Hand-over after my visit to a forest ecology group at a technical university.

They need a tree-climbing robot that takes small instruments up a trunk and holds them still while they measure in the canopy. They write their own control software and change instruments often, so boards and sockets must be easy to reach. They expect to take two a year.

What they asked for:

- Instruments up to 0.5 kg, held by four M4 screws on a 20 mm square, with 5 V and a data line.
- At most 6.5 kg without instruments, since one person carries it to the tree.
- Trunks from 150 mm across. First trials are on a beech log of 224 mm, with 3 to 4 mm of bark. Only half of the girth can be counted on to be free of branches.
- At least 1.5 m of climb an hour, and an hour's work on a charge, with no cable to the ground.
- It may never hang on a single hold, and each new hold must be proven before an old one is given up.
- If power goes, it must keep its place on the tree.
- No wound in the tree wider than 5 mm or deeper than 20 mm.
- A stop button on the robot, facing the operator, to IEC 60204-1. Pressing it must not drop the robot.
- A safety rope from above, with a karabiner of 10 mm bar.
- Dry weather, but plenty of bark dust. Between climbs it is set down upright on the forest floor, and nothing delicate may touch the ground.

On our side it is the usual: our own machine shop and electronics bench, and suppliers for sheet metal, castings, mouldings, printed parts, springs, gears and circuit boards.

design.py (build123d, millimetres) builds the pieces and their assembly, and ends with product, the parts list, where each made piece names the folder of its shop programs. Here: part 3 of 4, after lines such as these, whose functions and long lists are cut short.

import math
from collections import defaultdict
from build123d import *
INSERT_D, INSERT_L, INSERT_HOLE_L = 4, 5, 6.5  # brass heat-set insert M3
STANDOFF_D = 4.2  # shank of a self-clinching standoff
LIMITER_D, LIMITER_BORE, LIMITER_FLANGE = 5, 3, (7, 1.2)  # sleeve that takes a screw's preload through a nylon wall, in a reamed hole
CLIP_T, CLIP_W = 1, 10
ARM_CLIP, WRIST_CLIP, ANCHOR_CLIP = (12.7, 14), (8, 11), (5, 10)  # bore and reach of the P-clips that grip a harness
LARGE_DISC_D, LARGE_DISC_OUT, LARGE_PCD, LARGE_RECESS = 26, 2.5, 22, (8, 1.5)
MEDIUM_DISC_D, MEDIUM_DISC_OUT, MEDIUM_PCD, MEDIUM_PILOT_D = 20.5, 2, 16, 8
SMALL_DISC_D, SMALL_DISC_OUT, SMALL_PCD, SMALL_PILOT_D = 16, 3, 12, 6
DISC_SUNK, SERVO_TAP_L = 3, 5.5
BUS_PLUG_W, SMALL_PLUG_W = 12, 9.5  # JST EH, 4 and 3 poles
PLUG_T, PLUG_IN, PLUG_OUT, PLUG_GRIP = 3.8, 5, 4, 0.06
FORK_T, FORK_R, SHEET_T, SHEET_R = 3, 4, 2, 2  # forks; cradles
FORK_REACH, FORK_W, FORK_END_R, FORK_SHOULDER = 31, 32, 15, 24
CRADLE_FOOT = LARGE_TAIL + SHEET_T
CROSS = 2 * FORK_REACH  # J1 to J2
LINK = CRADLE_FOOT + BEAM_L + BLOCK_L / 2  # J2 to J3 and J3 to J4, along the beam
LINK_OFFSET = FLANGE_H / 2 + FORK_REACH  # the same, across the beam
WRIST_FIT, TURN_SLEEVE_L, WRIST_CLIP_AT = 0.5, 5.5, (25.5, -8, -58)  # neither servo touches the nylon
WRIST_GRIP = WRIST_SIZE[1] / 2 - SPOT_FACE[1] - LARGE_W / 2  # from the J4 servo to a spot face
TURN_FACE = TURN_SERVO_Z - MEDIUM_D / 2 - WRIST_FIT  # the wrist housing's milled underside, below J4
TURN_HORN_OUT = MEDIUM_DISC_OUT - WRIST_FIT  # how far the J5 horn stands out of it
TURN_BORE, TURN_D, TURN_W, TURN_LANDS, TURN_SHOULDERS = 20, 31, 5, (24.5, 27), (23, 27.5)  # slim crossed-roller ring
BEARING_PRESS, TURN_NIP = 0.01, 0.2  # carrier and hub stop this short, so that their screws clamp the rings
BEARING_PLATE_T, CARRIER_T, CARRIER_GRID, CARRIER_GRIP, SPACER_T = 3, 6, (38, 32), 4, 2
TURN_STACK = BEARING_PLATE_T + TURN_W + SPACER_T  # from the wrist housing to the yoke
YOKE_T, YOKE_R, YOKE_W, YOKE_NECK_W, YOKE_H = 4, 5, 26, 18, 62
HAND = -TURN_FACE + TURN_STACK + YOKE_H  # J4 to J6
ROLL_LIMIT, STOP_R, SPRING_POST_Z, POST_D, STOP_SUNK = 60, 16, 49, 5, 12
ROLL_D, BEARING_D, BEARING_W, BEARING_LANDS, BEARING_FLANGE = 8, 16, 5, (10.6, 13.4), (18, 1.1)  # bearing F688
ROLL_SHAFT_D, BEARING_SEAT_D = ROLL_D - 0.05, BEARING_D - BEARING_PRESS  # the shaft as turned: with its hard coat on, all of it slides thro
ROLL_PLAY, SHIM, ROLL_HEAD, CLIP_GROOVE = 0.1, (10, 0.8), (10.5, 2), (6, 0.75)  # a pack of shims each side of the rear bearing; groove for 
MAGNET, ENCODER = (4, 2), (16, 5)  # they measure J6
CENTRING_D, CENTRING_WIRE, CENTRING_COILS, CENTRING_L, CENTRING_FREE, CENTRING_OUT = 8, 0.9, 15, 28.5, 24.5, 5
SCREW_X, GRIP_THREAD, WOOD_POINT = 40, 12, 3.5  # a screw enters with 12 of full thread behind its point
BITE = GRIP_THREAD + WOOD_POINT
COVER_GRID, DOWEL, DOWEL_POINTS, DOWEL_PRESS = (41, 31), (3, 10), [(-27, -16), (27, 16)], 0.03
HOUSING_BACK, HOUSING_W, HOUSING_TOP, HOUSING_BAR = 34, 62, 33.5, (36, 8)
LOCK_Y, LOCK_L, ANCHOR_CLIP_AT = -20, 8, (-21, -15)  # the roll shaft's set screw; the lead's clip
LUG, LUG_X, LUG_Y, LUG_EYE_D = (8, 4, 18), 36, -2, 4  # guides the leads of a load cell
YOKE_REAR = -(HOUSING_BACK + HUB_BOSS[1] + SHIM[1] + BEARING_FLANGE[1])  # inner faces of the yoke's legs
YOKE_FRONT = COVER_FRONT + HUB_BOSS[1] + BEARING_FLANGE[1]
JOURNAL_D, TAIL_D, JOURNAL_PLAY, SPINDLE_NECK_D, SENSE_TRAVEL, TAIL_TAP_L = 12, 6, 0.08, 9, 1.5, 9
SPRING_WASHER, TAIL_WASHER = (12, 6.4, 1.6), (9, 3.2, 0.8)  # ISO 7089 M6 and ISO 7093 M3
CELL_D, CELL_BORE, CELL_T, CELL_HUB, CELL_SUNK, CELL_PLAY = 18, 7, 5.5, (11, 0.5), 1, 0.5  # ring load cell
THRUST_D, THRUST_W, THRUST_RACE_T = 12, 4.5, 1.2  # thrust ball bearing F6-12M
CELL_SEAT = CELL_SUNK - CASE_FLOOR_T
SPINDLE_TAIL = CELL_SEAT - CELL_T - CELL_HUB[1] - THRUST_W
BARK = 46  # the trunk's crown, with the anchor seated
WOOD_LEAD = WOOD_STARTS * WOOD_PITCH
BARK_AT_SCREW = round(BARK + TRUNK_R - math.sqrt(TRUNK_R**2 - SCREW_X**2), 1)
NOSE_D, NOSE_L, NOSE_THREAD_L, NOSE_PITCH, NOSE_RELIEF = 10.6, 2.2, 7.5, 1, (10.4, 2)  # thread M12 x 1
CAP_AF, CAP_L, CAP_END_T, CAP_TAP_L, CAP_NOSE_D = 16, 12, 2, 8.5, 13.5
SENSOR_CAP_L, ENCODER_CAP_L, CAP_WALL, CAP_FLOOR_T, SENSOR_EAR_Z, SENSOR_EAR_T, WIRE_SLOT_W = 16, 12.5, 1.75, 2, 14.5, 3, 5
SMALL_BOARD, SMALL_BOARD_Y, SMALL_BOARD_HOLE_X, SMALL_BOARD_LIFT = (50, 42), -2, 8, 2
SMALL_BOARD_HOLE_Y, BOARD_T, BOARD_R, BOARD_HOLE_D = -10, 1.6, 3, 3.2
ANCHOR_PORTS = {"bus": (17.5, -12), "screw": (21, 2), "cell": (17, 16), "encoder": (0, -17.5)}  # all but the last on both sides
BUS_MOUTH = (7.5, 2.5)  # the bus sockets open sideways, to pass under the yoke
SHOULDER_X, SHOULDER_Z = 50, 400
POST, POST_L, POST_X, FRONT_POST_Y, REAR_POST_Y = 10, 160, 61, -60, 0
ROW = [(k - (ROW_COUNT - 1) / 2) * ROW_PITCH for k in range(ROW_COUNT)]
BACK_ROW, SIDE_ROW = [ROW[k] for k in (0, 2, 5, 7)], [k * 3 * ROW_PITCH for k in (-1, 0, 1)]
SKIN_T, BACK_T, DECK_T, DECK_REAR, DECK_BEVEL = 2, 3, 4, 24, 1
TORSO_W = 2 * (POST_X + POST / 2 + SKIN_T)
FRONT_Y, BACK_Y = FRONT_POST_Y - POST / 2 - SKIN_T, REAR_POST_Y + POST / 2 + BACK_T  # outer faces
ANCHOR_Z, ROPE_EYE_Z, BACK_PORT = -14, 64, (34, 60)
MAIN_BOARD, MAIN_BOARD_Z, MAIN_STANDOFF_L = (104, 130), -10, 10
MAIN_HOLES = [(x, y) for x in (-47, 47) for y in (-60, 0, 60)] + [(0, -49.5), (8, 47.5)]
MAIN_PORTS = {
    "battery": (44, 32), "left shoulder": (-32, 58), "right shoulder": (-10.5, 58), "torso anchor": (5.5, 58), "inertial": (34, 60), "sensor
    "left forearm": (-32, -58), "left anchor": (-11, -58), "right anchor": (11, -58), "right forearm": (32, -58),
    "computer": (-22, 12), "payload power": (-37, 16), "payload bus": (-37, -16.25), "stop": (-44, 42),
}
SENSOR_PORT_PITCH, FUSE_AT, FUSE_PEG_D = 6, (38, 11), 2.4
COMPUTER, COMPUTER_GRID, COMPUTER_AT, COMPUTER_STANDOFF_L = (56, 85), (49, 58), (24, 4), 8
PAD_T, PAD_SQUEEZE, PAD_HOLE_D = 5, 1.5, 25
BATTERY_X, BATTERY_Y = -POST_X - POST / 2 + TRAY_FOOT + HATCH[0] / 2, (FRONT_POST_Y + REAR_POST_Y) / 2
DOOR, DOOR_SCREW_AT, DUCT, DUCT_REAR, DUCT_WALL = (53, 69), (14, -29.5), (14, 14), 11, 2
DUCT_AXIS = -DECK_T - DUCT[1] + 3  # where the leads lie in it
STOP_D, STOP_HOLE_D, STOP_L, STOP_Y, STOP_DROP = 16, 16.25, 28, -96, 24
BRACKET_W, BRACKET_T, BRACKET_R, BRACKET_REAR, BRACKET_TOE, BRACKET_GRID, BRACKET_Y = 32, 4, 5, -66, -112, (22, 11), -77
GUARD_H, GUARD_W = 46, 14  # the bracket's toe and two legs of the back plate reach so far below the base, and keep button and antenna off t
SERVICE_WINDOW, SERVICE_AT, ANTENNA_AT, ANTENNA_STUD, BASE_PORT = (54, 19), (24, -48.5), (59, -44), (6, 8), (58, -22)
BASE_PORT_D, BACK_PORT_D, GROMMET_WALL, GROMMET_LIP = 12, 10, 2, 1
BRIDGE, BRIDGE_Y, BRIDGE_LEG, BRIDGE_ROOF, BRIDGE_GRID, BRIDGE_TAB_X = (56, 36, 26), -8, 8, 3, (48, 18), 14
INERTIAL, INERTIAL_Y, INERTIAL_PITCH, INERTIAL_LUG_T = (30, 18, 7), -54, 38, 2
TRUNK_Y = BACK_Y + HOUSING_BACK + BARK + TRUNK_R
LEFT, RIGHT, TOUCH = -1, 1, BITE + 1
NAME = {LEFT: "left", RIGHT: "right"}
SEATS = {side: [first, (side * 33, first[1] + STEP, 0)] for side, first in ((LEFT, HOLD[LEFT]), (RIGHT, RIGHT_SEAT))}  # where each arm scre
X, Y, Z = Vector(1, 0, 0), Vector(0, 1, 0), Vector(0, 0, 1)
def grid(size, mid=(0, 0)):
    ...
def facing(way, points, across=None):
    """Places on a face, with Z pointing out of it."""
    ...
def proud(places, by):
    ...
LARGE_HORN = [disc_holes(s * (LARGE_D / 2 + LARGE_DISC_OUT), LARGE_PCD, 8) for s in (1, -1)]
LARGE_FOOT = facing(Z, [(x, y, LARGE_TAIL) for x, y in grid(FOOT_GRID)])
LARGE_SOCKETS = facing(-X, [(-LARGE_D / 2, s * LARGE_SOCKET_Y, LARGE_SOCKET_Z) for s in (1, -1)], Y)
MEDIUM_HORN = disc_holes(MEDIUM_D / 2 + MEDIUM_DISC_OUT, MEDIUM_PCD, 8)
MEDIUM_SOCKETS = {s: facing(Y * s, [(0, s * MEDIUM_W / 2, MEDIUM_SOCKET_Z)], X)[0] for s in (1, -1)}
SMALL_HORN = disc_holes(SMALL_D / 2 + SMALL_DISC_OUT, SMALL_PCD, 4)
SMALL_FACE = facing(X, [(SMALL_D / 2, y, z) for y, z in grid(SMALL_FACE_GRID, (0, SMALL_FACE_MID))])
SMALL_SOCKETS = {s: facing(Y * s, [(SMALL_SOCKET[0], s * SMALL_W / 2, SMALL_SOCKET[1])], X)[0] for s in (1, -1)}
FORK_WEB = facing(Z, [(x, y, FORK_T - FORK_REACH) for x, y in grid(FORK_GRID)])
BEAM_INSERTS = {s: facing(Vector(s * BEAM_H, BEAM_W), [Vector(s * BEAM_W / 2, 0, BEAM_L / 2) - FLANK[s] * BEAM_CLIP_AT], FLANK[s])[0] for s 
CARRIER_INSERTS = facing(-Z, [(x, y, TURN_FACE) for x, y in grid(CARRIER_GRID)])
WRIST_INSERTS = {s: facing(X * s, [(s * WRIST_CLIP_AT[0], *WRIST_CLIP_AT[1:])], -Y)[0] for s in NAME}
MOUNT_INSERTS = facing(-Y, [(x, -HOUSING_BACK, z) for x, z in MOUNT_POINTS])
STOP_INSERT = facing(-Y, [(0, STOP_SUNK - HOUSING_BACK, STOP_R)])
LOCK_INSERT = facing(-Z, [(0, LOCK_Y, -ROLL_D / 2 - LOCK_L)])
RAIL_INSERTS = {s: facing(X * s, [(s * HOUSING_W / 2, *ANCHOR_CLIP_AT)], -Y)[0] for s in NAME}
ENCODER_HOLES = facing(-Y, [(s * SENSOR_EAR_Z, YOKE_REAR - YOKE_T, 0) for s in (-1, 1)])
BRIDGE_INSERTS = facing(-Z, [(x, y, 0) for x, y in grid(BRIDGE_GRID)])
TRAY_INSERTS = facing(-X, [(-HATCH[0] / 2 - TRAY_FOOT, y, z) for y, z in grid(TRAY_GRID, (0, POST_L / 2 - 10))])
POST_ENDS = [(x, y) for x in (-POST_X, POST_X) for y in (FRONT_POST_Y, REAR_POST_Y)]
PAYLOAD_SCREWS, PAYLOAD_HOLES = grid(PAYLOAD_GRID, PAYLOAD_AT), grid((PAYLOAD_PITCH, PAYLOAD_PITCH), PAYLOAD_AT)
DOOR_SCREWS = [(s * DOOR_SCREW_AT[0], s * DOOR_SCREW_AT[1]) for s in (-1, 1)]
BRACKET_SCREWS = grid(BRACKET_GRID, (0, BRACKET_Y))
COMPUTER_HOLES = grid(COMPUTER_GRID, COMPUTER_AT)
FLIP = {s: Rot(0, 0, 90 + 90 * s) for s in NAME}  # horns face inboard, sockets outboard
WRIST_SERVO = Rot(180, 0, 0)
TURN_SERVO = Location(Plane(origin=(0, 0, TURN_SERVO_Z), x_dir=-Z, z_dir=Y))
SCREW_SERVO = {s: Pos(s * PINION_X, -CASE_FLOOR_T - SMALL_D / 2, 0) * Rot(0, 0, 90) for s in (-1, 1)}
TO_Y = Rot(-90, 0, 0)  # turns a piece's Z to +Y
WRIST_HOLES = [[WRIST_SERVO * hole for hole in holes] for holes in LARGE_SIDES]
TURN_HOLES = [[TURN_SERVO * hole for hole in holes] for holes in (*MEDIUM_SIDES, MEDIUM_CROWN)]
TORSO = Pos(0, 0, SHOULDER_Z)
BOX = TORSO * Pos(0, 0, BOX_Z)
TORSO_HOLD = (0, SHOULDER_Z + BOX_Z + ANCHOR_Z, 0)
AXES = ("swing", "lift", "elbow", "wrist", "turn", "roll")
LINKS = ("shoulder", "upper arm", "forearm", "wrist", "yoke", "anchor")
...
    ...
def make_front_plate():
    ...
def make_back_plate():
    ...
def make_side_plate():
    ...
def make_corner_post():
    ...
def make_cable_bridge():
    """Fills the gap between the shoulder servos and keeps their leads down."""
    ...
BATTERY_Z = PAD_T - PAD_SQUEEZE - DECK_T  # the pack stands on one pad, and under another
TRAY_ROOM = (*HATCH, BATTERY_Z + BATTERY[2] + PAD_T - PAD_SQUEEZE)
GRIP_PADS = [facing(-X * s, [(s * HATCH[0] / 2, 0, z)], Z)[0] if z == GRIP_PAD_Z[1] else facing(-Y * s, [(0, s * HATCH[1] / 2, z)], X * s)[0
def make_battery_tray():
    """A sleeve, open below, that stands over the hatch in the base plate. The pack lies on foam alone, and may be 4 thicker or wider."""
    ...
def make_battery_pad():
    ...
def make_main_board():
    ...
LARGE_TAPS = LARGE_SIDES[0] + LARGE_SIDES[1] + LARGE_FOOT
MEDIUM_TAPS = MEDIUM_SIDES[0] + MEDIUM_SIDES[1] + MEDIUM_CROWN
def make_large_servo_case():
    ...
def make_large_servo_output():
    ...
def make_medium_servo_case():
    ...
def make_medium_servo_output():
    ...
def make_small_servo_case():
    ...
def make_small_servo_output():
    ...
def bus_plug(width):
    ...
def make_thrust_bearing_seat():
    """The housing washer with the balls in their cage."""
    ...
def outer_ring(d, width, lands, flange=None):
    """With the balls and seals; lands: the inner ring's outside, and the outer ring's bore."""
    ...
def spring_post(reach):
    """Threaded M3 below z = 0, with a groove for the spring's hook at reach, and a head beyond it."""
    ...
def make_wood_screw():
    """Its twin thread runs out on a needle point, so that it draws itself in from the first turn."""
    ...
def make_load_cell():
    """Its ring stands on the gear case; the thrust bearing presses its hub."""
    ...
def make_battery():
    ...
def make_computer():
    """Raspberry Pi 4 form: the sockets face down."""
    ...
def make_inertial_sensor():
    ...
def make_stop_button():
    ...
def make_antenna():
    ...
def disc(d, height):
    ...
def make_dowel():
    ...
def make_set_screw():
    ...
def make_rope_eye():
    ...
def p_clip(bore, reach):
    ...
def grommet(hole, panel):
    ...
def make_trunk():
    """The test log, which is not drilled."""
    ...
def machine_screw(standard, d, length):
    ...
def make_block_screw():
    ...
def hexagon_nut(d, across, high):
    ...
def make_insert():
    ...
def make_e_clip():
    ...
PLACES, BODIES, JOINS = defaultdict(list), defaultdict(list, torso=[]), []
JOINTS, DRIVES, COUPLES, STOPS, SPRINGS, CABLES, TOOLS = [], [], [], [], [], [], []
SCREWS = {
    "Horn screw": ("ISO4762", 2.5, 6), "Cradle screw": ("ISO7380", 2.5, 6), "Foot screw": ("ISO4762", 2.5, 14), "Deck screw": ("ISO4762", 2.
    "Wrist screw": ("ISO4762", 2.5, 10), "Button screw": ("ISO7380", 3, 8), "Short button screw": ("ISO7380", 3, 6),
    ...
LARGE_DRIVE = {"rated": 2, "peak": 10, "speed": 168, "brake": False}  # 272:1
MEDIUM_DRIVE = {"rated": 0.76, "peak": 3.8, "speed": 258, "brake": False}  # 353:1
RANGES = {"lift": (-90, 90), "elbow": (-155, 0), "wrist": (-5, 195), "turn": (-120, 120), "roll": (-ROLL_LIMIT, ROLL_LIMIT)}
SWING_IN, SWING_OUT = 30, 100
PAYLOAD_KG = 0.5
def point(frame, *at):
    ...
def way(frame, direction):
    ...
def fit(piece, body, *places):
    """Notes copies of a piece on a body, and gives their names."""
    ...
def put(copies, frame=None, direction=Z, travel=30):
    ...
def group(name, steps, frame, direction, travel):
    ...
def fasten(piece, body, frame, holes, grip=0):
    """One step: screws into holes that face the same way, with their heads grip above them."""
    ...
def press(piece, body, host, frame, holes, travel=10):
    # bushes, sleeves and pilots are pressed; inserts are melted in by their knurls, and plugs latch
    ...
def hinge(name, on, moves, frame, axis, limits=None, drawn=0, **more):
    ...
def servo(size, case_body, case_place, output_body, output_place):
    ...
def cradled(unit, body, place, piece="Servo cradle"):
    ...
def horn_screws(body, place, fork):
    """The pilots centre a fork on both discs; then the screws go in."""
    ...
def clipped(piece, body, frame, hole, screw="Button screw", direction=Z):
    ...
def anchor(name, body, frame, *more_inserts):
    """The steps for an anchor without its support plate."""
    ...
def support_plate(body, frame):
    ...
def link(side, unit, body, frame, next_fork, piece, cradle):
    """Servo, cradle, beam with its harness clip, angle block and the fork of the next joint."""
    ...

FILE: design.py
def hand(side, wrist_unit):
    """Wrist, yoke and anchor: the steps."""
    name = NAME[side]
    wrist, yoke, roller = FRAMES[side][3:]
    wrist_body, yoke_body, anchor_body = f"{name} wrist", f"{name} yoke", f"{name} anchor"
    turn_case, turn_horn = wrist * TURN_SERVO, yoke * Pos(0, 0, HAND) * TURN_SERVO
    turn_unit = servo("Medium", wrist_body, turn_case, yoke_body, turn_horn)
    DRIVES.append({"joint": f"{name} turn", "by": turn_unit, **MEDIUM_DRIVE})
    fixed, turning = [frame * Pos(0, 0, TURN_FACE) * Rot(180, 0, 0) for frame in (wrist, yoke * Pos(0, 0, HAND))]
    housing, yoke_name = fit("Wrist housing", wrist_body, wrist), fit("Yoke", yoke_body, yoke)
    carrier, hub = fit("Bearing carrier", wrist_body, fixed * Pos(0, 0, BEARING_PLATE_T + TURN_NIP)), fit("Turn hub", yoke_body, turning * Pos(0, 0, TURN_HORN_OUT))
    rings = fit("Turn bearing outer ring", wrist_body, fixed * Pos(0, 0, BEARING_PLATE_T)) + fit("Turn bearing inner ring", yoke_body, turning * Pos(0, 0, BEARING_PLATE_T))
    JOINS.extend([[rings[0], *carrier, "press"], [rings[1], *hub, "press"]])
    sleeved = lambda piece, faces, length, flange=0: [step for holes in faces for step in (press(piece, wrist_body, *housing, wrist, proud(holes, length), 12),
                                                                                           fasten("Wrist screw", wrist_body, wrist, holes, length + flange))]
    steps = [
        put(housing), *[press("Insert", wrist_body, *housing, wrist, holes) for holes in (CARRIER_INSERTS, [WRIST_INSERTS[side]])],
        put(wrist_unit, wrist, Z, 50), put(turn_unit, wrist, -Z, 40),
        *sleeved("Wrist sleeve", WRIST_HOLES, WRIST_GRIP, LIMITER_FLANGE[1]),
        put(fit("Bearing plate", wrist_body, fixed), fixed, Z, 10),
        *group(f"{name} turn bearing", [put(carrier), put(rings, fixed, -Z, 12), put(hub, fixed, -Z, 12)], fixed, Z, 15),
        fasten("Cross screw", wrist_body, wrist, CARRIER_INSERTS, BEARING_PLATE_T + TURN_NIP + CARRIER_GRIP),
        put(fit("Spacer ring", yoke_body, turning * Pos(0, 0, TURN_STACK - SPACER_T)), fixed, Z, 10),
    ]
    bearings = []
    for place in facing(-Y, [(0, YOKE_REAR + BEARING_FLANGE[1], 0)]) + facing(Y, [(0, YOKE_FRONT - BEARING_FLANGE[1], 0)]):
        outer = fit("Bearing outer ring", yoke_body, yoke * place)
        JOINS.append([*outer, *yoke_name, "press"])
        bearings.append(put(outer + fit("Bearing inner ring", anchor_body, roller * place), yoke * place, -Z, 12))
    steps += group(yoke_body, [put(yoke_name), *bearings], yoke, -Z, 20)
    # the J5 servo is screwed down last, where the bearing has centred it
    steps += [fasten("Hub screw", yoke_body, turn_horn, MEDIUM_HORN, TURN_STACK - TURN_HORN_OUT + YOKE_T), *sleeved("Turn sleeve", TURN_HOLES, TURN_SLEEVE_L),
              press("Bus plug", wrist_body, turn_unit[0], turn_case, [MEDIUM_SOCKETS[-side]], 20), *clipped("Wrist clip", wrist_body, wrist, WRIST_INSERTS[side])]
    rail = RAIL_INSERTS[side]
    steps += group(anchor_body, anchor(name, anchor_body, roller, STOP_INSERT, LOCK_INSERT, [rail]) + clipped("Anchor clip", anchor_body, roller, rail, direction=X), yoke, -Z, 90)
    shaft = roller * Pos(0, ROLL_FRONT, 0) * TO_Y
    roll_shaft, magnet = fit("Roll shaft", anchor_body, shaft), fit("Magnet", anchor_body, shaft * Pos(0, 0, -ROLL_L))
    cap_place = yoke * facing(-Y, [(0, YOKE_REAR - YOKE_T, 0)], -Z)[0]
    cap, encoder = fit("Encoder cap", yoke_body, cap_place), fit("Roll encoder", yoke_body, cap_place * Pos(0, 0, ENCODER_CAP_L - CAP_FLOOR_T - ENCODER[1]))
    JOINS.extend([[*magnet, *roll_shaft, "glue"], [*encoder, *cap, "glue"]])
    clip = shaft * Pos(0, 0, -ROLL_GRIP - CLIP_GROOVE[1] + 0.02) * Rot(0, 0, -90)
    hook_y = YOKE_REAR - YOKE_T - CENTRING_OUT
    low, high = Vector(point(roller, 0, hook_y, STOP_R)), Vector(point(yoke, 0, hook_y, SPRING_POST_Z))
    along = (high - low).normalized()
    start = (low + high) / 2 - along * CENTRING_L / 2
    spring = fit("Centring spring", yoke_body, Location(Plane(origin=start, z_dir=along)))
    stop_post = fasten("Stop post", anchor_body, roller, STOP_INSERT) | {"travel": 30}
    steps += [
        put(fit("Shim", anchor_body, roller * Pos(0, YOKE_REAR + BEARING_FLANGE[1], 0) * TO_Y), roller, -Z, 30),
        *group(f"{name} roll shaft", [put(roll_shaft), put(magnet, shaft, -Z, 10)], shaft, Z, 90),
        put(fit("Shim", anchor_body, shaft * Pos(0, 0, ROLL_PLAY - ROLL_GRIP)), shaft, -Z, 10), put(fit("E-clip", anchor_body, clip), clip, -X, 15),
        fasten("Set screw", anchor_body, roller, LOCK_INSERT, -(ROLL_D - ROLL_SHAFT_D) / 2),
        *group(f"{name} encoder", [put(cap), put(encoder, cap_place, -Z, 15)], cap_place, Z, 20), fasten("Button screw", yoke_body, yoke, ENCODER_HOLES, SENSOR_EAR_T),
        stop_post, fasten("Spring post", yoke_body, yoke, facing(-Y, [(0, YOKE_REAR - YOKE_T, SPRING_POST_Z)])),
        put(spring, yoke, -Y, 15), *support_plate(anchor_body, roller),
    ]
    SPRINGS.append({"copy": spring[0], "from": [anchor_body, list(start)], "to": [yoke_body, list(start + along * CENTRING_L)]})
    STOPS.extend({"joint": f"{name} roll", "at": round(limit - POSE[side][5], 2), "between": stop_post["put"] + yoke_name} for limit in RANGES["roll"])
    TOOLS.append({"on": f"Support plate-{len(PLACES['Support plate'])}", "at": point(roller, 0, BARK, 0), "payload_kg": PAYLOAD_KG})
    return steps


SHOULDER_SERVO = Rot(0, 0, -90) * Rot(180, 0, 0)  # horn to the front, foot on the deck

def arm(side):
    """One arm. Gives the steps for its J1 servo, for building it, and for hanging it on the torso."""
    name = NAME[side]
    shoulder, upper, fore, wrist = FRAMES[side][:4]
    bodies = ["torso", *[f"{name} {part}" for part in LINKS]]
    flip = FLIP[side]
    forks = [shoulder * SHOULDER_SERVO, shoulder * Pos(0, 0, CROSS) * flip, *[frame * Pos(0, LINK_OFFSET, LINK) * TO_Y * flip for frame in (upper, fore)]]
    cases = [TORSO * Pos(side * SHOULDER_X, 0, 0) * SHOULDER_SERVO, upper * flip, fore * flip, wrist * WRIST_SERVO * flip]
    case_bodies, fork_bodies = [bodies[k] for k in (0, 2, 3, 4)], [bodies[k] for k in (1, 1, 2, 3)]
    units = [servo("Large", *parts) for parts in zip(case_bodies, cases, fork_bodies, forks)]
    DRIVES.extend({"joint": f"{name} {axis}", "by": unit, **LARGE_DRIVE} for axis, unit in zip(AXES, units))
    limits = {"swing": sorted((-side * SWING_IN, side * SWING_OUT)), **RANGES}
    for k, (axis, direction) in enumerate(zip(AXES, (Y, X, X, X, Z, Y))):
        hinge(f"{name} {axis}", bodies[k], bodies[k + 1], FRAMES[side][k], direction, limits[axis], POSE[side][k])
    # off the bark a spring centres J6; with one screw's point set, the arm swings the anchor square by J6's encoder, and seated screws hold it
    JOINTS[-1].update(holds_by="load", after={f"{name} lift": 20})
    fork_names = fit("Hinge fork", bodies[1], *forks[:2])
    steps = [
        put(fork_names[:1]), press("Spigot", bodies[1], fork_names[0], forks[0], [Pos(0, 0, -FORK_REACH)]), put(fork_names[1:], shoulder),
        put(fit("Lock nut", bodies[1], *[forks[1] * hole for hole in FORK_WEB]), shoulder, Z, 10), fasten("Cross screw", bodies[1], forks[0], FORK_WEB),
    ]
    fork_names += fit("Hinge fork", bodies[2], forks[2]) + fit("Hinge fork", bodies[3], forks[3])
    links = [link(side, units[1], bodies[2], upper, (fork_names[2], forks[2]), "Upper arm", "Servo cradle"),
             link(side, units[2], bodies[3], fore, (fork_names[3], forks[3]), "Forearm", "Bright servo cradle" if side == RIGHT else "Servo cradle"),
             hand(side, units[3])]
    for k, link_steps in enumerate(links, 1):
        steps += group(bodies[k + 1], link_steps, forks[k], Z, 40) + horn_screws(fork_bodies[k], forks[k], fork_names[k])
    plugs = [press("Bus plug", case_bodies[k], units[k][0], cases[k], LARGE_SOCKETS, 8) for k in range(4)]
    hang = group(f"{name} arm", steps + plugs[1:], shoulder, Z, 40) + horn_screws(bodies[1], forks[0], fork_names[0])
    mount = group(f"{name} shoulder servo", cradled(units[0], "torso", cases[0]) + plugs[:1], TORSO, Z, 30)
    return mount + [fasten("Deck screw", "torso", cases[0], LARGE_FOOT, SHEET_T + DECK_T)], hang


FRONT = BOX * Pos(0, FRONT_Y + SKIN_T, 0) * Location(Plane.XZ)
MAIN = FRONT * Pos(0, MAIN_BOARD_Z, MAIN_STANDOFF_L)
PI = FRONT * Pos(*COMPUTER_AT, SKIN_T - COMPUTER_STANDOFF_L) * Rot(0, 180, 0)
DECK, BASE = BOX * Pos(0, 0, POST_L / 2), BOX * Pos(0, 0, -POST_L / 2 - DECK_T)
TRAY, STOP = BOX * Pos(BATTERY_X, BATTERY_Y, -POST_L / 2), BASE * Pos(0, STOP_Y, -STOP_DROP) * Location(Plane.XZ)


def robot():
    """The order of assembly of the whole."""
    t, flat = "torso", lambda points, z=0: [Pos(x, y, z) for x, y in points]
    arms = [arm(side) for side in NAME]
    deck = fit("Deck", t, DECK)
    steps = [put(deck), press("Spigot", t, *deck, DECK, facing(-Z, [(s * SHOULDER_X, 0, DECK_T) for s in NAME])),
             put(fit("Corner post", t, *[BOX * place for place in flat(POST_ENDS)]), BOX, -Z),
             fasten("Sunk screw", t, DECK, flat(POST_ENDS, DECK_T)), *arms[0][0], *arms[1][0]]
    bridge_place = DECK * Pos(0, BRIDGE_Y, DECK_T)
    bridge = fit("Cable bridge", t, bridge_place)
    steps += group("bridge", [put(bridge), press("Insert", t, *bridge, bridge_place, BRIDGE_INSERTS)], BOX, Z, 60)
    steps += [fasten("Cap screw", t, bridge_place, BRIDGE_INSERTS, DECK_T),
              put(fit("Inertial sensor", t, DECK * Pos(0, INERTIAL_Y, DECK_T)), BOX), fasten("Short button screw", t, DECK, flat(INERTIAL_HOLES, DECK_T), INERTIAL_LUG_T)]

    back, hold = BOX * Pos(0, BACK_Y, 0) * Location(Plane.XZ), seat(TORSO_HOLD)
    eye = BOX * Pos(0, BACK_Y, ROPE_EYE_Z) * TO_Y * Rot(0, 0, 90)  # held upright while its nut is tightened, so that the rope pulls in the ring's plane
    steps += group("back", [
        put(fit("Back plate", t, back)), put(fit("Back grommet", t, back * Pos(*BACK_PORT, 0)), back, Z, 10),
        *group("torso anchor", anchor(t, t, hold, MOUNT_INSERTS) + support_plate(t, hold), BOX, Y, 20),
        fasten("Cap screw", t, hold, MOUNT_INSERTS, BACK_T),
        put(fit("Rope eye", t, eye), eye), put(fit("Eye nut", t, eye * Pos(0, 0, -BACK_T) * Rot(180, 0, 0)), eye, -Z, 15)], BOX, -Z, POST_L + 20)
    steps.append(fasten("Button screw", t, BOX, facing(Y, [(s * POST_X, BACK_Y, z) for s in NAME for z in BACK_ROW])))

    tray, pads = fit("Battery tray", t, TRAY), fit("Battery pad", t, TRAY * Pos(0, 0, TRAY_ROOM[2] - PAD_T), *[TRAY * place for place in GRIP_PADS])
    JOINS.extend([pad, *tray, "glue"] for pad in pads)
    for side in NAME:
        plate = [put(fit("Side plate", t, BOX * Pos(side * (TORSO_W - SKIN_T) / 2 - SKIN_T / 2, 0, 0) * Location(Plane.YZ)))]
        if side == LEFT:
            plate += group("tray", [put(tray), press("Insert", t, *tray, TRAY, TRAY_INSERTS), put(pads[:1], BOX, -Z, 150),
                                    *[{"put": [pad], "path": [way(place, Z * 2 * PAD_T), [0, 0, -150]]} for pad, place in zip(pads[1:], GRIP_PADS)]], BOX, X, 20)
            plate.append(fasten("Short button screw", t, TRAY, TRAY_INSERTS, SKIN_T))
        steps += group(f"{NAME[side]} side", plate, BOX, X * side, 70)
        holes = facing(X * side, [(side * TORSO_W / 2, y, z) for y in (FRONT_POST_Y, REAR_POST_Y) for z in SIDE_ROW], Y)
        clip = holes.pop(0)
        steps += [fasten("Button screw", t, BOX, holes), *clipped("Cable clip", t, BOX, clip, "Cross screw")]

    front = fit("Front plate", t, FRONT)
    board_posts = fit("Board standoff", t, *[FRONT * place for place in flat(FRONT_STANDOFFS[:len(MAIN_HOLES)])])
    computer_posts = fit("Computer standoff", t, *[FRONT * place * Rot(180, 0, 0) for place in flat(COMPUTER_HOLES, SKIN_T)])
    JOINS.extend([post, *front, "press"] for post in board_posts + computer_posts)
    steps += group("front", [
        put(front), put(board_posts, FRONT, -Z, 15), put(computer_posts, FRONT, Z, 15),
        put(fit("Computer", t, PI), PI), fasten("Horn screw", t, PI, flat(grid(COMPUTER_GRID)), BOARD_T)], FRONT, Z, 50)
    steps += [fasten("Button screw", t, FRONT, flat([(s * POST_X, z) for s in NAME for z in ROW]), SKIN_T),
              put(fit("Main board", t, MAIN), MAIN), fasten("Short button screw", t, MAIN, flat(MAIN_HOLES), BOARD_T)]

    below = lambda points, z=0: facing(-Z, [(x, y, z) for x, y in points])
    steps += group("base", [put(fit("Base plate", t, BASE)), put(fit("Base grommet", t, BASE * Pos(*BASE_PORT, 0)), BOX, Z, 10),
                            fasten("Antenna", t, BASE, below([ANTENNA_AT]))], BOX, -Z, GUARD_H + 20)
    door, low_pad = fit("Battery door", t, TRAY * Pos(0, 0, -DECK_T)), fit("Battery pad", t, TRAY * Pos(0, 0, -DECK_T))
    JOINS.append([*low_pad, *door, "glue"])
    steps += [fasten("Sunk screw", t, BASE, below(POST_ENDS)),
              put(fit("Stop bracket", t, BASE), BOX, -Z, 10), fasten("Button screw", t, BASE, below(BRACKET_SCREWS), BRACKET_T),
              put(fit("Stop button", t, STOP), STOP, Z, 35), put(fit("Stop button nut", t, STOP * Pos(0, 0, -BRACKET_T) * Rot(180, 0, 0)), STOP, -Z, 30),
              put(fit("Payload plate", t, BASE * Pos(0, 0, -DECK_T)), BOX, -Z, 10), fasten("Payload screw", t, BASE, below(PAYLOAD_SCREWS, -DECK_T)),
              put(fit("Battery", t, TRAY * Pos(0, 0, BATTERY_Z)), BOX, -Z, 150), *group("door", [put(door), put(low_pad, BOX)], BOX, -Z, 20),
              fasten("Door screw", t, TRAY, below(DOOR_SCREWS, -2 * DECK_T))]
    # the finished robot screws itself to the trunk, one anchor after the other
    return steps + arms[0][1] + arms[1][1] + [put(fit("Trunk", t, Pos(0, TRUNK_Y, 0)), BOX, Y, 200)]


# ================================================================ cables
def via(body, frame, *points):
    return [[body, point(frame, *at), None] for at in points]


def along(body, frame, at, direction):
    return [[body, point(frame, *at), way(frame, direction)]]


def leaving(body, place, height=PLUG_OUT):
    return along(body, place, (0, 0, height), Z)


def entering(body, place, height=PLUG_OUT):
    return along(body, place, (0, 0, height), -Z)


def cable(d, colour, *runs):
    """A cable through its points; where no direction is given, it follows its neighbours."""
    stops = [list(stop) for run in runs for stop in run]
    for before, stop, after in zip(stops, stops[1:], stops[2:]):
        here = Vector(stop[1])
        stop[2] = stop[2] or list(((here - Vector(before[1])).normalized() + (Vector(after[1]) - here).normalized()).normalized())
    CABLES.append({"d": d, "finish": "black rubber" if colour == "black" else f"{colour} plastic", "through": stops})


def forked(body, sockets, start):
    """A large servo's lead ends in two plugs, which share its stall current."""
    for socket in sockets:
        cable(2.2, "black", start, entering(body, socket))


def in_clip(body, place, clip, x, y, direction):
    """Straight through a P-clip, x and y off its centre."""
    centre = Vector(point(place, clip[1] + x, 0, CLIP_T + clip[0] / 2 + y))
    return [[body, list(centre + Vector(direction) * k * CLIP_W / 2), direction] for k in (-1, 1)]


def main_port(name, shift=(0, 0)):
    return MAIN * Pos(*MAIN_PORTS[name], BOARD_T) * Pos(*shift, 0)


def anchor_port(frame, name, s=1, shift=0):
    x, y = ANCHOR_PORTS[name]
    return frame * Pos(s * x + shift, y + SMALL_BOARD_Y, HOUSING_TOP + SMALL_BOARD_LIFT + BOARD_T)


def bus_mouth(body, frame, s, pole):
    return along(body, anchor_port(frame, "bus", s), (s * BUS_MOUTH[0], pole, BUS_MOUTH[1]), -X * s)


def anchor_cables(body, frame, colour, slack):
    """Where the yoke's web sweeps, every lead stays within 56 of the J6 axis; the loops hang below that arc."""
    for s, loop in zip((-1, 1), slack):
        for k in (-1, 0, 1):
            cable(1.2, "black", leaving(body, anchor_port(frame, "screw", s) * Pos(0, 2 * k, 0), 0), along(body, frame, (s * (25 + k), k - 5, 47), Vector(s, -0.8, -0.1)),
                  via(body, frame, (s * (36 + k), k - 10, 37), (s * (43 + k), 2 * k - 17, 22)), entering(body, frame * SCREW_SERVO[s] * SMALL_SOCKETS[-s] * Pos(2.5 * k, 0, 0)))
        for k in (-1, 1):
            cable(1.2, colour, leaving(body, anchor_port(frame, "cell", s, s * k * 2), 0), along(body, frame, (s * (24 + k), 11, 47 - k), Vector(s, -0.5, -0.2)),
                  along(body, frame, (s * LUG_X, LUG_Y, LUG_EYE_Z - 0.8 * k), -Y), via(body, frame, (s * 44, -11 + k, 29), (s * 54, -8 + k, 16), (s * (66 + loop), loop / 2 - 8 + k, 8),
                  (s * (64 + loop), -12 + k, -4 - loop / 2)), along(body, frame, (s * (SCREW_X + CELL_D / 2), CELL_SEAT - (CELL_T + CELL_SUNK) / 2 + 0.7 * k, 0), -X * s))


def arm_cables(s):
    name, t = NAME[s], "torso"
    shoulder, upper, fore, wrist, yoke, roller = [(f"{name} {part}", frame) for part, frame in zip(LINKS, FRAMES[s])]
    sockets = lambda frame: [frame * socket for socket in LARGE_SOCKETS]
    thin, thick = -4, 2.25  # where chain B and the sleeve lie in a clip
    on_beam = lambda link, x: in_clip(link[0], link[1] * Pos(0, 0, CRADLE_FOOT) * BEAM_INSERTS[s], ARM_CLIP, x, 0, way(link[1], Z))
    on_torso = lambda x: in_clip(t, BOX * facing(X * s, [(s * TORSO_W / 2, FRONT_POST_Y, SIDE_ROW[0])], Y)[0], ARM_CLIP, x, 0, list(Z))
    on_anchor = lambda x, y: in_clip(roller[0], roller[1] * RAIL_INSERTS[s], ANCHOR_CLIP, x, y, way(roller[1], Z))
    port_x, bulge = MAIN_PORTS[f"{name} shoulder"][0], 64 if s == LEFT else 42
    # leads A: one each for J1 and J2
    fork = along(t, TORSO, (s * 47, 42, -28), Vector(s * 0.3, -1, 0))
    cable(4, "black", leaving(t, main_port(f"{name} shoulder", (-2.5, 0)), 0), via(t, TORSO, (port_x - 2, -99, -68), (port_x + 6, -84, -40), (port_x + 22 + 9 * s, -56, -30)),
          along(t, TORSO, (s * 10, -22, -38), Y), via(t, TORSO, (s * 10, 20, -38), (s * 26, 54, -32)), fork)
    forked(t, sockets(TORSO * Pos(s * SHOULDER_X, 0, 0) * SHOULDER_SERVO), fork)
    fork = along(*upper, (s * 42, 0, 25), Vector(-s, 0, 0.4))
    cable(4, "black", leaving(t, main_port(f"{name} shoulder", (2.5, 0)), 0), via(t, TORSO, (port_x + 4, -102, -64), (port_x + 11, -86, -32), (port_x + 22 + 5 * s, -54, -22)),
          along(t, TORSO, (s * 5, -22, -32), Y), via(t, TORSO, (s * 8, 24, -28), (s * 30, 54, -12)),
          via(*shoulder, (s * 16, 50, 14), (s * 44, 22, 40)), via(*upper, (s * 54, 0, 4)), fork)
    forked(upper[0], sockets(upper[1] * FLIP[s]), fork)
    # Chain B, for J3 and J4, and the sleeve beside it hang free from clip to clip. Their length there, and the longest way that the joints' ranges ask:
    # shoulder 410 for 385, elbow 255 for 225, wrist 190 for 170, hand 225 for 195
    elbow, fork = along(*fore, (s * 39, 0, 6), Vector(0, -0.2, 1)), along(*wrist, (s * 39, 0, -20), Vector(-s, 0, -1))
    cable(4.5, "black", leaving(t, main_port(f"{name} forearm"), 0), via(t, TORSO, (s * 42, -98, -208), (s * 66, -88, -226), (s * 76, -62, -218)), on_torso(thin),
          via(t, TORSO, (s * 86, -44, -110), (s * 98, -16, -30)), via(*shoulder, (s * 46, 32, 52)), via(*upper, (s * 44, 32, 16), (s * 34, 14, 70)), on_beam(upper, thin),
          via(*upper, (s * 30, 6, 172), (s * (bulge / 2 + 12), 24, 210)), elbow)
    cable(4.5, "black", elbow, via(*fore, (s * 38, -8, 44), (s * 28, 4, 84)), on_beam(fore, thin), via(*fore, (s * 29, 12, 170), (s * 37, 24, 206)), via(*wrist, (s * 45, 0, 2)), fork)
    forked(fore[0], sockets(fore[1] * FLIP[s]), elbow)
    forked(wrist[0], sockets(wrist[1] * WRIST_SERVO * FLIP[s]), fork)
    # sleeve C holds the leads to J5 and to the anchor, and the anchor's bus pair; it ends in the wrist's clip
    root = leaving(t, main_port(f"{name} anchor"), 0)
    sleeve = [*via(t, TORSO, (s * 30, -112, -202), (s * 66, -108, -226), (s * 84, -66, -236)), *on_torso(thick), *via(t, TORSO, (s * 90, -36, -110), (s * 104, -8, -32)),
              *via(*shoulder, (s * 52, 38, 52)), *via(*upper, (s * 52, 36, 16), (s * 42, 10, 70)), *on_beam(upper, thick), *via(*upper, (s * 36, 0, 172), (s * bulge, 10, 220)),
              *via(*fore, (s * (bulge / 2 + 25), -20, 6), (s * 38, -8, 70)), *on_beam(fore, thick), *via(*fore, (s * 46, -2, 168), (s * 50, 12, 200)), *via(*wrist, (s * 49, -6, -2)),
              *in_clip(wrist[0], wrist[1] * WRIST_INSERTS[s], WRIST_CLIP, 0, 0, way(wrist[1], -Z))]
    cable(8, "black", root, sleeve)
    cable(3, "black", sleeve[-1:], via(*wrist, (s * 36, -12, -82), (s * 42, 8, -76)), entering(wrist[0], wrist[1] * TURN_SERVO * MEDIUM_SOCKETS[-s]))
    teal_root = [*leaving(t, main_port("sensors", (s * SENSOR_PORT_PITCH, 0)), 0), *via(t, TORSO, (-22 + s * 4, -98, -110), (2 + s * 4, -110, -140), (s * 10, -116, -180))]
    for d, colour, start, x, wide in ((3, "black", sleeve[-1:], -1, 0), (2, "#4fb8b0", teal_root + sleeve, 1.5, 4)):
        cable(d, colour, start, via(*wrist, (s * 42, -30, -86), (s * (72 + wide), -52, -78)), via(*roller, (s * (62 + wide), -84, 24), (s * 42, -54, -42 - wide)), on_anchor(x, 0),
              via(*roller, (s * 38, -29 - x, 16), (s * 37, -19 - x, 35)), bus_mouth(*roller, s, -x))
    cable(1.4, "black", along(*yoke, (0, ENCODER_Y, -ENCODER[0] / 2), -Z), via(*roller, (s * 8, -47, -34), (s * 26, -37, -38)), on_anchor(0.8, -1.5),
          via(*roller, (s * 33, -31, 20), (s * 20, -29, 44), (s * 5, -23, 52)), entering(roller[0], anchor_port(roller[1], "encoder"), 0))
    anchor_cables(*roller, *{LEFT: ("#e8863a", (4, 18)), RIGHT: ("#7f86d8", (10, 4))}[s])


def torso_cables():
    t, hold = "torso", seat(TORSO_HOLD)
    port = lambda x, y: along(t, BASE, (BASE_PORT[0] + x, BASE_PORT[1] + y, DECK_T / 2), Z)
    for s, colour in ((1, "black"), (-1, "red")):
        cable(4.5, colour, leaving(t, main_port("battery", (0, s * 3.6)), 0),
              via(t, TORSO, (39 + 3 * s, -107, -122 + s), (20 + 3 * s, -107, -160 - 2 * s), (2.5 * s, -103, -192 - s),
                  (-12 + s, -100, -212 - 2.5 * s), (-32 - s, -88 - 2 * s, -222 - 2 * s)),
              along(t, TRAY, (-s * 2.5, -DOOR[1] / 2, DUCT_AXIS), Y), along(t, TRAY, (-s * 2.5, -15, DUCT_AXIS), Y), along(t, TRAY, (-s * 2.5, 2, BATTERY_Z), Z))
    cable(2.2, "white", leaving(t, main_port("stop"), 0),
          via(t, TORSO, (-34, -102, -104), (-10, -116, -126), (26, -118, -150), (22, -122, -180), (-12, -116, -206), (-22, -88, -234), (-14, -52, -238)),
          entering(t, STOP * Rot(180, 0, 0), STOP_L))
    for k in (-1.5, -0.5, 0.5, 1.5):
        cable(1.8, "#d9772b", leaving(t, main_port("computer", (0, 2.5 * k)), 0),
              via(t, TORSO, (-28 + 3 * k, -92, -138 + 2 * k), (-26 + 3 * k, -98, -168), (2, -97, -182 + 2 * k), (48 + k, -91, -188 + 2 * k),
                  (61 + 2 * k, -74, -212), (68, -54 + k, -231 + 2 * k), (66, -34 + k, -234 + 2 * k)),
              port(2 * k, -0.6), via(t, BOX, (54 + 2 * k, -26, -50), (51, -32, -14 + 3 * k)), entering(t, PI * Pos(-24.5, 3 * k, BOARD_T), 8.5))
    cable(2, "#4fb8b0", leaving(t, main_port("sensors"), 0),
          via(t, TORSO, (-21, -99, -108), (2, -112, -140), (12, -114, -174), (44, -98, -192), (57, -76, -218), (68, -56, -238), (66, -32, -240)), port(0, 2),
          via(t, BOX, (50, -18, -30), (36, -16, 44)), along(t, BOX, (BACK_PORT[0], BACK_Y, BACK_PORT[1]), Y), via(t, BOX, (40, 22, 52), (40, 28, 32)), bus_mouth(t, hold, 1, -1.5))
    cable(3, "black", leaving(t, main_port("torso anchor"), 0), via(t, TORSO, (6, -95, -68), (10, -80, -40), (8, -54, -34)), along(t, TORSO, (0, -26, -41.5), Y),
          via(t, TORSO, (-2, 14, -42), (-20, 30, -58), (-42, 29, -88)), bus_mouth(t, hold, -1, 1))
    cable(2, "black", leaving(t, main_port("inertial"), 0), via(t, TORSO, (30, -90, -70), (14, -80, -48)), along(t, DECK, (8, INERTIAL_Y - INERTIAL[1] / 2, DECK_T + 3.5), Y))
    cable(1.2, "black", along(t, BASE, (*ANTENNA_AT, ANTENNA_STUD[1]), Z), via(t, BOX, (52, -38, -50), (24, -38, -6), (8, -44, 20)), entering(t, PI * Pos(18, 18, BOARD_T), 0))
    anchor_cables(t, hold, "#e8863a", (4, 4))


def on_one_point(side, hold, skew, lean):
    """The place of an anchor whose outer screw is on the bark, while the other stands off by the lean and aside by the skew."""
    pivot = Pos(side * SCREW_X, BARK_AT_SCREW + BITE - SENSE_TRAVEL, 0)
    return seat((*hold[:2], BITE - SENSE_TRAVEL)) * pivot * Rot(0, skew, 0) * Rot(0, 0, side * lean) * pivot.inverse()


def show():
    """The right anchor bites; then each arm in turn unscrews, reaches up, sets one point and starts that screw, swings its anchor square about it and screws in again."""
    turns, moves, lean = dict.fromkeys(NAME, 0), [], 4

    def go(side, angles, seconds, pressed=(), started=(), fed=0):
        name = NAME[side]
        turns[side] += 360 * fed / WOOD_LEAD
        move = {f"{name} {axis}": round(to - drawn, 3) for axis, to, drawn in zip(AXES, angles, POSE[side])}
        for k, s in ((1, -1), (2, 1)):
            move |= {f"{name} {k} screw": round(turns[side] + 360 * SENSE_TRAVEL / WOOD_LEAD * (s in started)), f"{name} {k} contact": SENSE_TRAVEL * (s in pressed)}
        moves.append({"move": move, "seconds": seconds} | ({"steady": True} if fed else {}))

    def feed(side, hold, gaps):
        """The arm follows the screws, a lead to a turn."""
        for start, gap in zip(gaps, gaps[1:]):
            go(side, arm_angles(side, (*hold[:2], gap)), 0.15, fed=start - gap)

    def screw_in(side, hold):
        skew = 0
        for _ in range(5):  # the skew at which the spring holds J6
            skew -= reach(side, on_one_point(side, hold, skew, lean))[5]
        first = on_one_point(side, hold, skew, lean)
        go(side, reach(side, first * Pos(0, -15, 0)), 0.5)
        go(side, reach(side, first), 0.2, [side])
        level = reach(side, on_one_point(side, hold, 0, lean))
        go(side, level, 0.3, [side])
        go(side, level, 0.15, started=[side])  # the first screw draws its spindle out again, so that the arm never leans on both springs
        go(side, reach(side, on_one_point(side, hold, 0, 0)), 0.15, [-side], [side])
        feed(side, hold, (BITE, 12, 8, 4, 0))

    screw_in(RIGHT, SEATS[RIGHT][0])
    moves[-1]["move"] |= {f"torso {k} screw": 30 for k in (1, 2)}  # the torso's screws are drawn tight
    for side in NAME:
        old, new = SEATS[side]
        feed(side, old, (0, 4, 8, 12, TOUCH))
        go(side, arm_angles(side, (old[0] + side * 14, old[1] + 50, 55)), 0.5)
        screw_in(side, new)
    return moves


def threads(holes, d, pitch, length):
    return [{"male": False, "d": d, "pitch": pitch, "from": point(hole), "to": point(hole, 0, 0, -length)} for hole in holes]


def male(d, pitch, start, end):
    return [{"male": True, "d": d, "pitch": pitch, "from": [0, 0, start], "to": [0, 0, end]}]


if __name__ == "__main__":
    order = robot()
    arm_cables(LEFT)
    arm_cables(RIGHT)
    torso_cables()
    copies = lambda name, piece: [place * piece for place in PLACES[name]]
    screws = lambda name: copies(name, machine_screw(*SCREWS[name]))
    beam, cradle = make_beam(), make_servo_cradle()
    assembly = Compound(children=[
        *copies("Deck", make_deck()),  # Deck
        *copies("Corner post", make_corner_post()),  # Corner post
        *copies("Front plate", make_front_plate()),  # Front plate
        *copies("Back plate", make_back_plate()),  # Back plate
        *copies("Side plate", make_side_plate()),  # Side plate
        *copies("Base plate", make_base_plate()),  # Base plate
        *copies("Payload plate", make_payload_plate()),  # Payload plate
        *copies("Cable bridge", make_cable_bridge()),  # Cable bridge
        *copies("Battery tray", make_battery_tray()),  # Battery tray
        *copies("Battery door", make_battery_door()),  # Battery door
        *copies("Battery pad", make_battery_pad()),  # Battery pad
        *copies("Stop bracket", make_stop_bracket()),  # Stop bracket
        *copies("Main board", make_main_board()),  # Main board
        *copies("Hinge fork", make_hinge_fork()),  # Hinge fork
        *copies("Horn pilot", make_horn_pilot()),  # Horn pilot
        *copies("Spigot", make_spigot()),  # Spigot
        *copies("Foot sleeve", make_foot_sleeve()),  # Foot sleeve
        *copies("Block sleeve", make_block_sleeve()),  # Block sleeve
        *copies("Wrist sleeve", make_wrist_sleeve()),  # Wrist sleeve
        *copies("Turn sleeve", make_turn_sleeve()),  # Turn sleeve
        *copies("Servo cradle", cradle),  # Servo cradle
        *copies("Bright servo cradle", cradle),  # Bright servo cradle
        *copies("Upper arm", beam),  # Upper arm
        *copies("Forearm", beam),  # Forearm
        *copies("Angle block", make_angle_block()),  # Angle block
        *copies("Wrist housing", make_wrist_housing()),  # Wrist housing
        *copies("Bearing plate", make_bearing_plate()),  # Bearing plate
        *copies("Spacer ring", make_spacer_ring()),  # Spacer ring
        *copies("Bearing carrier", make_bearing_carrier()),  # Bearing carrier
        *copies("Turn hub", make_turn_hub()),  # Turn hub
        *copies("Yoke", make_yoke()),  # Yoke
        *copies("Roll shaft", make_roll_shaft()),  # Roll shaft
        *copies("Centring spring", make_centring_spring()),  # Centring spring
        *copies("Anchor housing", make_anchor_housing()),  # Anchor housing
        *copies("Anchor cover", make_anchor_cover()),  # Anchor cover
        *copies("Support plate", make_support_plate()),  # Support plate
        *copies("Sensor cap", make_sensor_cap()),  # Sensor cap
        *copies("Encoder cap", make_encoder_cap()),  # Encoder cap
        *copies("Pinion shaft", make_pinion_shaft()),  # Pinion shaft
        *copies("Pinion", make_pinion()),  # Pinion
        *copies("Spindle", make_spindle()),  # Spindle
        *copies("Screw cap", make_screw_cap()),  # Screw cap
        *copies("Front bush", make_front_bush()),  # Front bush
        *copies("Rear bush", make_rear_bush()),  # Rear bush
        *copies("Wiper", make_wiper()),  # Wiper
        *copies("Spindle spring", make_spindle_spring()),  # Spindle spring
        *copies("Anchor board", make_anchor_board()),  # Anchor board
        *copies("Large servo case", make_large_servo_case()),  # Large servo case
        *copies("Large servo output", make_large_servo_output()),  # Large servo output
        *copies("Medium servo case", make_medium_servo_case()),  # Medium servo case
        *copies("Medium servo output", make_medium_servo_output()),  # Medium servo output
        *copies("Small servo case", make_small_servo_case()),  # Small servo case
        *copies("Small servo output", make_small_servo_output()),  # Small servo output
        *copies("Bus plug", bus_plug(BUS_PLUG_W)),  # Bus plug
        *copies("Small plug", bus_plug(SMALL_PLUG_W)),  # Small plug
        *copies("Thrust bearing washer", tube(THRUST_D, TAIL_D, THRUST_RACE_T)),  # Thrust bearing washer
        *copies("Thrust bearing seat", make_thrust_bearing_seat()),  # Thrust bearing seat
        *copies("Turn bearing inner ring", tube(TURN_LANDS[0], TURN_BORE, TURN_W)),  # Turn bearing inner ring
        *copies("Turn bearing outer ring", outer_ring(TURN_D, TURN_W, TURN_LANDS)),  # Turn bearing outer ring
        *copies("Bearing inner ring", tube(BEARING_LANDS[0], ROLL_D, BEARING_W)),  # Bearing inner ring
        *copies("Bearing outer ring", outer_ring(BEARING_D, BEARING_W, BEARING_LANDS, BEARING_FLANGE)),  # Bearing outer ring
        *copies("Shim", tube(SHIM[0], ROLL_D, SHIM[1])),  # Shim
        *copies("Spring washer", tube(*SPRING_WASHER)),  # Spring washer
        *copies("Tail washer", tube(*TAIL_WASHER)),  # Tail washer
        *copies("Stop post", spring_post(CENTRING_OUT + YOKE_T - YOKE_REAR - HOUSING_BACK + STOP_SUNK)),  # Stop post
        *copies("Spring post", spring_post(CENTRING_OUT)),  # Spring post
        *copies("E-clip", make_e_clip()),  # E-clip
        *copies("Set screw", make_set_screw()),  # Set screw
        *copies("Dowel", make_dowel()),  # Dowel
        *copies("Magnet", disc(*MAGNET)),  # Magnet

        *copies("Roll encoder", disc(*ENCODER)),  # Roll encoder
        *copies("Wood screw", make_wood_screw()),  # Wood screw
        *copies("Load cell", make_load_cell()),  # Load cell
        *copies("Battery", make_battery()),  # Battery
        *copies("Computer", make_computer()),  # Computer
        *copies("Antenna", make_antenna()),  # Antenna
        *copies("Inertial sensor", make_inertial_sensor()),  # Inertial sensor
        *copies("Stop button", make_stop_button()),  # Stop button
        *copies("Stop button nut", hexagon_nut(STOP_D, 19, 3)),  # Stop button nut
        *copies("Base grommet", grommet(BASE_PORT_D, DECK_T)),  # Base grommet
        *copies("Back grommet", grommet(BACK_PORT_D, BACK_T)),  # Back grommet
        *copies("Cable clip", p_clip(*ARM_CLIP)),  # Cable clip
        *copies("Wrist clip", p_clip(*WRIST_CLIP)),  # Wrist clip
        *copies("Anchor clip", p_clip(*ANCHOR_CLIP)),  # Anchor clip
        *copies("Rope eye", make_rope_eye()),  # Rope eye
        *copies("Eye nut", hexagon_nut(6, 10, 7)),  # Eye nut
        *copies("Board standoff", tube(STANDOFF_D, 3, MAIN_STANDOFF_L)),  # Board standoff
        *copies("Computer standoff", tube(STANDOFF_D, 2.5, COMPUTER_STANDOFF_L)),  # Computer standoff
        *copies("Insert", make_insert()),  # Insert
        *copies("Lock nut", hexagon_nut(3, 5.5, 4)),  # Lock nut
        *screws("Horn screw"),  # Horn screw
        *screws("Cradle screw"),  # Cradle screw
        *screws("Foot screw"),  # Foot screw
        *screws("Deck screw"),  # Deck screw
        *screws("Wrist screw"),  # Wrist screw
        *copies("Block screw", make_block_screw()),  # Block screw
        *screws("Button screw"),  # Button screw
        *screws("Short button screw"),  # Short button screw
        *screws("Cap screw"),  # Cap screw
        *screws("Plate screw"),  # Plate screw
        *screws("Sunk screw"),  # Sunk screw
        *screws("Small screw"),  # Small screw
        *screws("Pinion screw"),  # Pinion screw
        *screws("Payload screw"),  # Payload screw
        *screws("Cross screw"),  # Cross screw
        *screws("Hub screw"),  # Hub screw
        *screws("Door screw"),  # Door screw
        *copies("Trunk", make_trunk()),  # Trunk
    ])

    made = lambda folder, material, finish, **more: {"folder": folder, "material": material, "finish": finish, **more}
    SHEET, PLATE, STRONG = "aluminium 5052-H32", "aluminium 6061-T6", "aluminium 7075-T6"
    ANODISED, HARD, BLACK, RED = "#1b1b1d anodised", "#55534e anodised", "#1d1d1f plastic", "#d8402c plastic"
    LARGE = "bus servo 33.5 x 58.5 x 44 with idler, XM540 class, 11.1 V 4.2 A, 10 N m, 272:1, absolute encoder, RS-485"
    MEDIUM = "bus servo 28.5 x 46.5 x 34, XM430 class, 11.1 V 2.1 A, 3.8 N m, 353:1, absolute encoder, RS-485"
    SMALL = "bus servo 20 x 34 x 26, XC330 class, 11.1 V 0.8 A, 0.76 N m, 181:1, endless rotation, one-wire TTL bus"
    BEARING, TURN_BEARING = "flanged ball bearing F688-2RS 8 x 16 x 5", "slim crossed-roller bearing 20 x 31 x 5, CRBT205 class, 16 N m tilting"
    THRUST_BEARING = "thrust ball bearing F6-12M 6 x 12 x 4.5"
    product = {
        "name": "Tree-climbing robot with screw anchors",
        "yearly": 2,
        "pieces": {
            "Deck": made("deck", PLATE, ANODISED),
            "Corner post": made("corner_post", PLATE, ANODISED),
            "Front plate": made("front_plate", SHEET, ANODISED),
            "Back plate": made("back_plate", PLATE, ANODISED),
            "Side plate": made("side_plate", SHEET, ANODISED),
            "Base plate": made("base_plate", PLATE, ANODISED),
            "Payload plate": made("payload_plate", PLATE, ANODISED),
            "Cable bridge": made("cable_bridge", "PA12", BLACK),
            "Battery tray": made("battery_tray", "PA12", BLACK),
            "Battery door": made("battery_door", "PA12", BLACK),
            "Stop bracket": made("stop_bracket", SHEET, "#f2c014 paint"),
            "Battery pad": made("battery_pad", "foam", "dark grey foam"),
            "Main board": made("main_board", "FR4", "green"),
            "Hinge fork": made("hinge_fork", SHEET, ANODISED),
            "Horn pilot": made("horn_pilot", "acetal (POM)", BLACK),
            "Spigot": made("spigot", "acetal (POM)", BLACK),
            "Foot sleeve": made("foot_sleeve", STRONG, ANODISED),
            "Block sleeve": made("block_sleeve", STRONG, "aluminium", threads=threads([Pos(0, 0, LIMITER_FLANGE[1])], 3, 0.5, BLOCK_SLEEVE_L + LIMITER_FLANGE[1])),
            "Wrist sleeve": made("wrist_sleeve", STRONG, ANODISED),
            "Turn sleeve": made("turn_sleeve", STRONG, ANODISED),
            "Servo cradle": made("servo_cradle", SHEET, ANODISED),
            "Bright servo cradle": made("servo_cradle", SHEET, "aluminium"),
            "Upper arm": made("beam", "PA12", BLACK),
            "Forearm": made("beam", "PA12", "#6c6d70 plastic"),
            "Angle block": made("angle_block", "PA12", BLACK),
            "Wrist housing": made("wrist_housing", "PA12", BLACK),
            "Bearing plate": made("bearing_plate", PLATE, ANODISED),
            "Spacer ring": made("spacer_ring", PLATE, "aluminium"),
            "Bearing carrier": made("bearing_carrier", PLATE, ANODISED),
            "Turn hub": made("turn_hub", PLATE, "aluminium"),
            "Yoke": made("yoke", SHEET, ANODISED),
            "Roll shaft": made("roll_shaft", STRONG, HARD),
            "Centring spring": made("centring_spring", "stainless steel 304", "stainless steel"),
            "Anchor housing": made("anchor_housing", "PA12", RED),
            "Anchor cover": made("anchor_cover", "PA12", RED),
            "Support plate": made("support_plate", "PA12", BLACK),
            "Sensor cap": made("sensor_cap", "PA12", "white plastic"),
            "Encoder cap": made("encoder_cap", "PA12", BLACK),
            "Pinion shaft": made("pinion_shaft", STRONG, HARD),
            "Pinion": made("pinion", "stainless steel 303", "stainless steel"),
            "Spindle": made("spindle", STRONG, HARD, threads=male(JOURNAL_D, NOSE_PITCH, THREAD_END, THREAD_START)
                            + threads([Pos(0, 0, SPINDLE_TAIL) * Rot(180, 0, 0)], 3, 0.5, TAIL_TAP_L)),
            "Screw cap": made("screw_cap", PLATE, ANODISED, threads=threads([Rot(180, 0, 0)], JOURNAL_D, NOSE_PITCH, CAP_TAP_L)),
            "Front bush": made("front_bush", "acetal (POM)", "white plastic"),
            "Rear bush": made("rear_bush", "acetal (POM)", "white plastic"),
            "Wiper": made("wiper", "felt", "grey felt"),
            "Spindle spring": made("spindle_spring", "stainless steel 304", "stainless steel"),
            "Anchor board": made("anchor_board", "FR4", "green"),
            "Large servo case": {"bought": LARGE, "finish": BLACK, "material": "aluminium", "grams": 145, "threads": threads(LARGE_TAPS, 2.5, 0.45, SERVO_TAP_L)},
            "Large servo output": {"bought": LARGE, "finish": "aluminium", "material": "aluminium", "grams": 25,
                                   "threads": threads(LARGE_HORN[0] + LARGE_HORN[1], 2.5, 0.45, LARGE_DISC_OUT + DISC_SUNK)},
            "Medium servo case": {"bought": MEDIUM, "finish": BLACK, "material": "aluminium", "grams": 73, "threads": threads(MEDIUM_TAPS, 2.5, 0.45, SERVO_TAP_L)},
            "Medium servo output": {"bought": MEDIUM, "finish": "aluminium", "material": "aluminium", "grams": 9,
                                    "threads": threads(MEDIUM_HORN, 2, 0.4, MEDIUM_DISC_OUT + DISC_SUNK)},
            "Small servo case": {"bought": SMALL, "finish": BLACK, "material": "PA6-GF30", "grams": 20, "threads": threads(SMALL_FACE, 2, 0.4, SERVO_TAP_L)},
            "Small servo output": {"bought": SMALL, "finish": "aluminium", "material": "aluminium", "grams": 3,
                                   "threads": threads(SMALL_HORN, 2, 0.4, SMALL_DISC_OUT + DISC_SUNK)},
            "Bus plug": {"bought": "keyed plug JST EH, 4 poles, 3 A", "finish": "#cfcfc8 plastic", "material": "PA6", "grams": 0.5},
            "Small plug": {"bought": "keyed plug JST EH, 3 poles, 3 A", "finish": "#cfcfc8 plastic", "material": "PA6", "grams": 0.4},
            "Thrust bearing washer": {"bought": THRUST_BEARING, "finish": "steel", "material": "bearing steel 100Cr6", "grams": 0.7},
            "Thrust bearing seat": {"bought": THRUST_BEARING, "finish": "steel", "material": "bearing steel 100Cr6", "grams": 1.4},
            "Turn bearing inner ring": {"bought": TURN_BEARING, "finish": "steel", "material": "bearing steel 100Cr6", "grams": 6},
            "Turn bearing outer ring": {"bought": TURN_BEARING, "finish": "steel", "material": "bearing steel 100Cr6", "grams": 9},
            "Shim": {"bought": "shim rings 8 x 10, a pack of 0 to 1.6 mm in steps of 0.1", "finish": "stainless steel", "material": "stainless steel 304", "grams": 0.1},
            "Bearing inner ring": {"bought": BEARING, "finish": "steel", "material": "bearing steel 100Cr6", "grams": 1.3},
            "Bearing outer ring": {"bought": BEARING, "finish": "steel", "material": "bearing steel 100Cr6", "grams": 3.2},
            "Stop post": {"bought": "grooved spring post M3, 5 x 29.5, hexagon socket", "finish": "stainless steel", "material": "stainless steel 304", "grams": 5,
                          "threads": male(3, 0.5, 0, -4)},
            "Spring post": {"bought": "grooved spring post M3, 5 x 10.5, hexagon socket", "finish": "stainless steel", "material": "stainless steel 304", "grams": 2.2,
                            "threads": male(3, 0.5, 0, -4)},
            "Spring washer": {"bought": "ISO7089 M6", "finish": "stainless steel"},
            "Tail washer": {"bought": "large washer 3.2 x 9 x 0.8", "finish": "stainless steel", "material": "stainless steel 304", "grams": 0.35},
            "E-clip": {"bought": "DIN6799 6"},
            "Set screw": {"bought": f"ISO4026 M3x{LOCK_L}"},
            "Dowel": {"bought": f"ISO2338 {DOWEL[0]}x{DOWEL[1]}"},
            "Magnet": {"bought": f"MAGNET {MAGNET[0]}x{MAGNET[1]}"},  # magnetised across its diameter
            "Roll encoder": {"bought": "magnetic angle sensor 16 x 5, contactless, 12 bit, 3.3 V, analogue output", "finish": BLACK, "grams": 2},
            "Wood screw": {"bought": "hexagon-head self-piercing wood screw 3.5 x 22, twin thread, needle point, hardened", "finish": "zinc steel", "material": "bolt steel 23MnB4", "grams": 1.8},
            "Load cell": {"bought": "ring load cell 18 x 7 x 6, 500 N, 3.3 V bridge", "finish": "stainless steel", "material": "stainless steel 304", "grams": 7},
            "Battery": {"bought": "LiPo battery 3S 11.1 V 6 Ah 30C, with balancing protection board, thermistor and pull tab", "finish": "#24324a plastic", "grams": 500},
            "Computer": {"bought": "single-board computer 85 x 56 with eMMC, WLAN on an antenna socket and heat sink, 5 V 6 W", "finish": "green plastic", "grams": 52},
            "Antenna": {"bought": "stub antenna 2.4 GHz, 10 x 30, on an M6 stud, with lead", "finish": BLACK, "grams": 6, "threads": male(ANTENNA_STUD[0], 1, 0, -ANTENNA_STUD[1])},
            "Inertial sensor": {"bought": "inertial sensor module, 9 axes, I2C, 3.3 V", "finish": BLACK, "grams": 8},
            "Stop button": {"bought": "emergency stop switch 16 mm, normally closed, 24 V 3 A", "finish": "red plastic", "material": "PA6", "grams": 18,
                            "threads": male(STOP_D, 1, 0, -12)},
            "Stop button nut": {"bought": "panel nut M16 x 1", "finish": "zinc steel", "grams": 2.6, "threads": threads([Pos(0, 0, 3)], STOP_D, 1, 3)},
            "Base grommet": {"bought": "rubber grommet 8 x 12 x 4", "finish": "black rubber", "material": "rubber EPDM", "grams": 0.7},
            "Back grommet": {"bought": "rubber grommet 6 x 10 x 3", "finish": "black rubber", "material": "rubber EPDM", "grams": 0.5},
            "Cable clip": {"bought": "nylon P-clip 12.7 x 10", "finish": BLACK, "material": "PA6", "grams": 1},
            "Wrist clip": {"bought": "nylon P-clip 8 x 10", "finish": BLACK, "material": "PA6", "grams": 0.7},
            "Anchor clip": {"bought": "nylon P-clip 5 x 10", "finish": BLACK, "material": "PA6", "grams": 0.5},
            "Rope eye": {"bought": "eye bolt M6 x 12", "finish": "stainless steel", "material": "stainless steel 304", "grams": 25, "threads": male(6, 1, 0, -12)},
            "Eye nut": {"bought": "ISO7040 M6"},
            "Board standoff": {"bought": f"STANDOFF M3x{MAIN_STANDOFF_L}"},
            "Computer standoff": {"bought": f"STANDOFF M2.5x{COMPUTER_STANDOFF_L}"},
            "Insert": {"bought": f"INSERT M3x{INSERT_L}"},
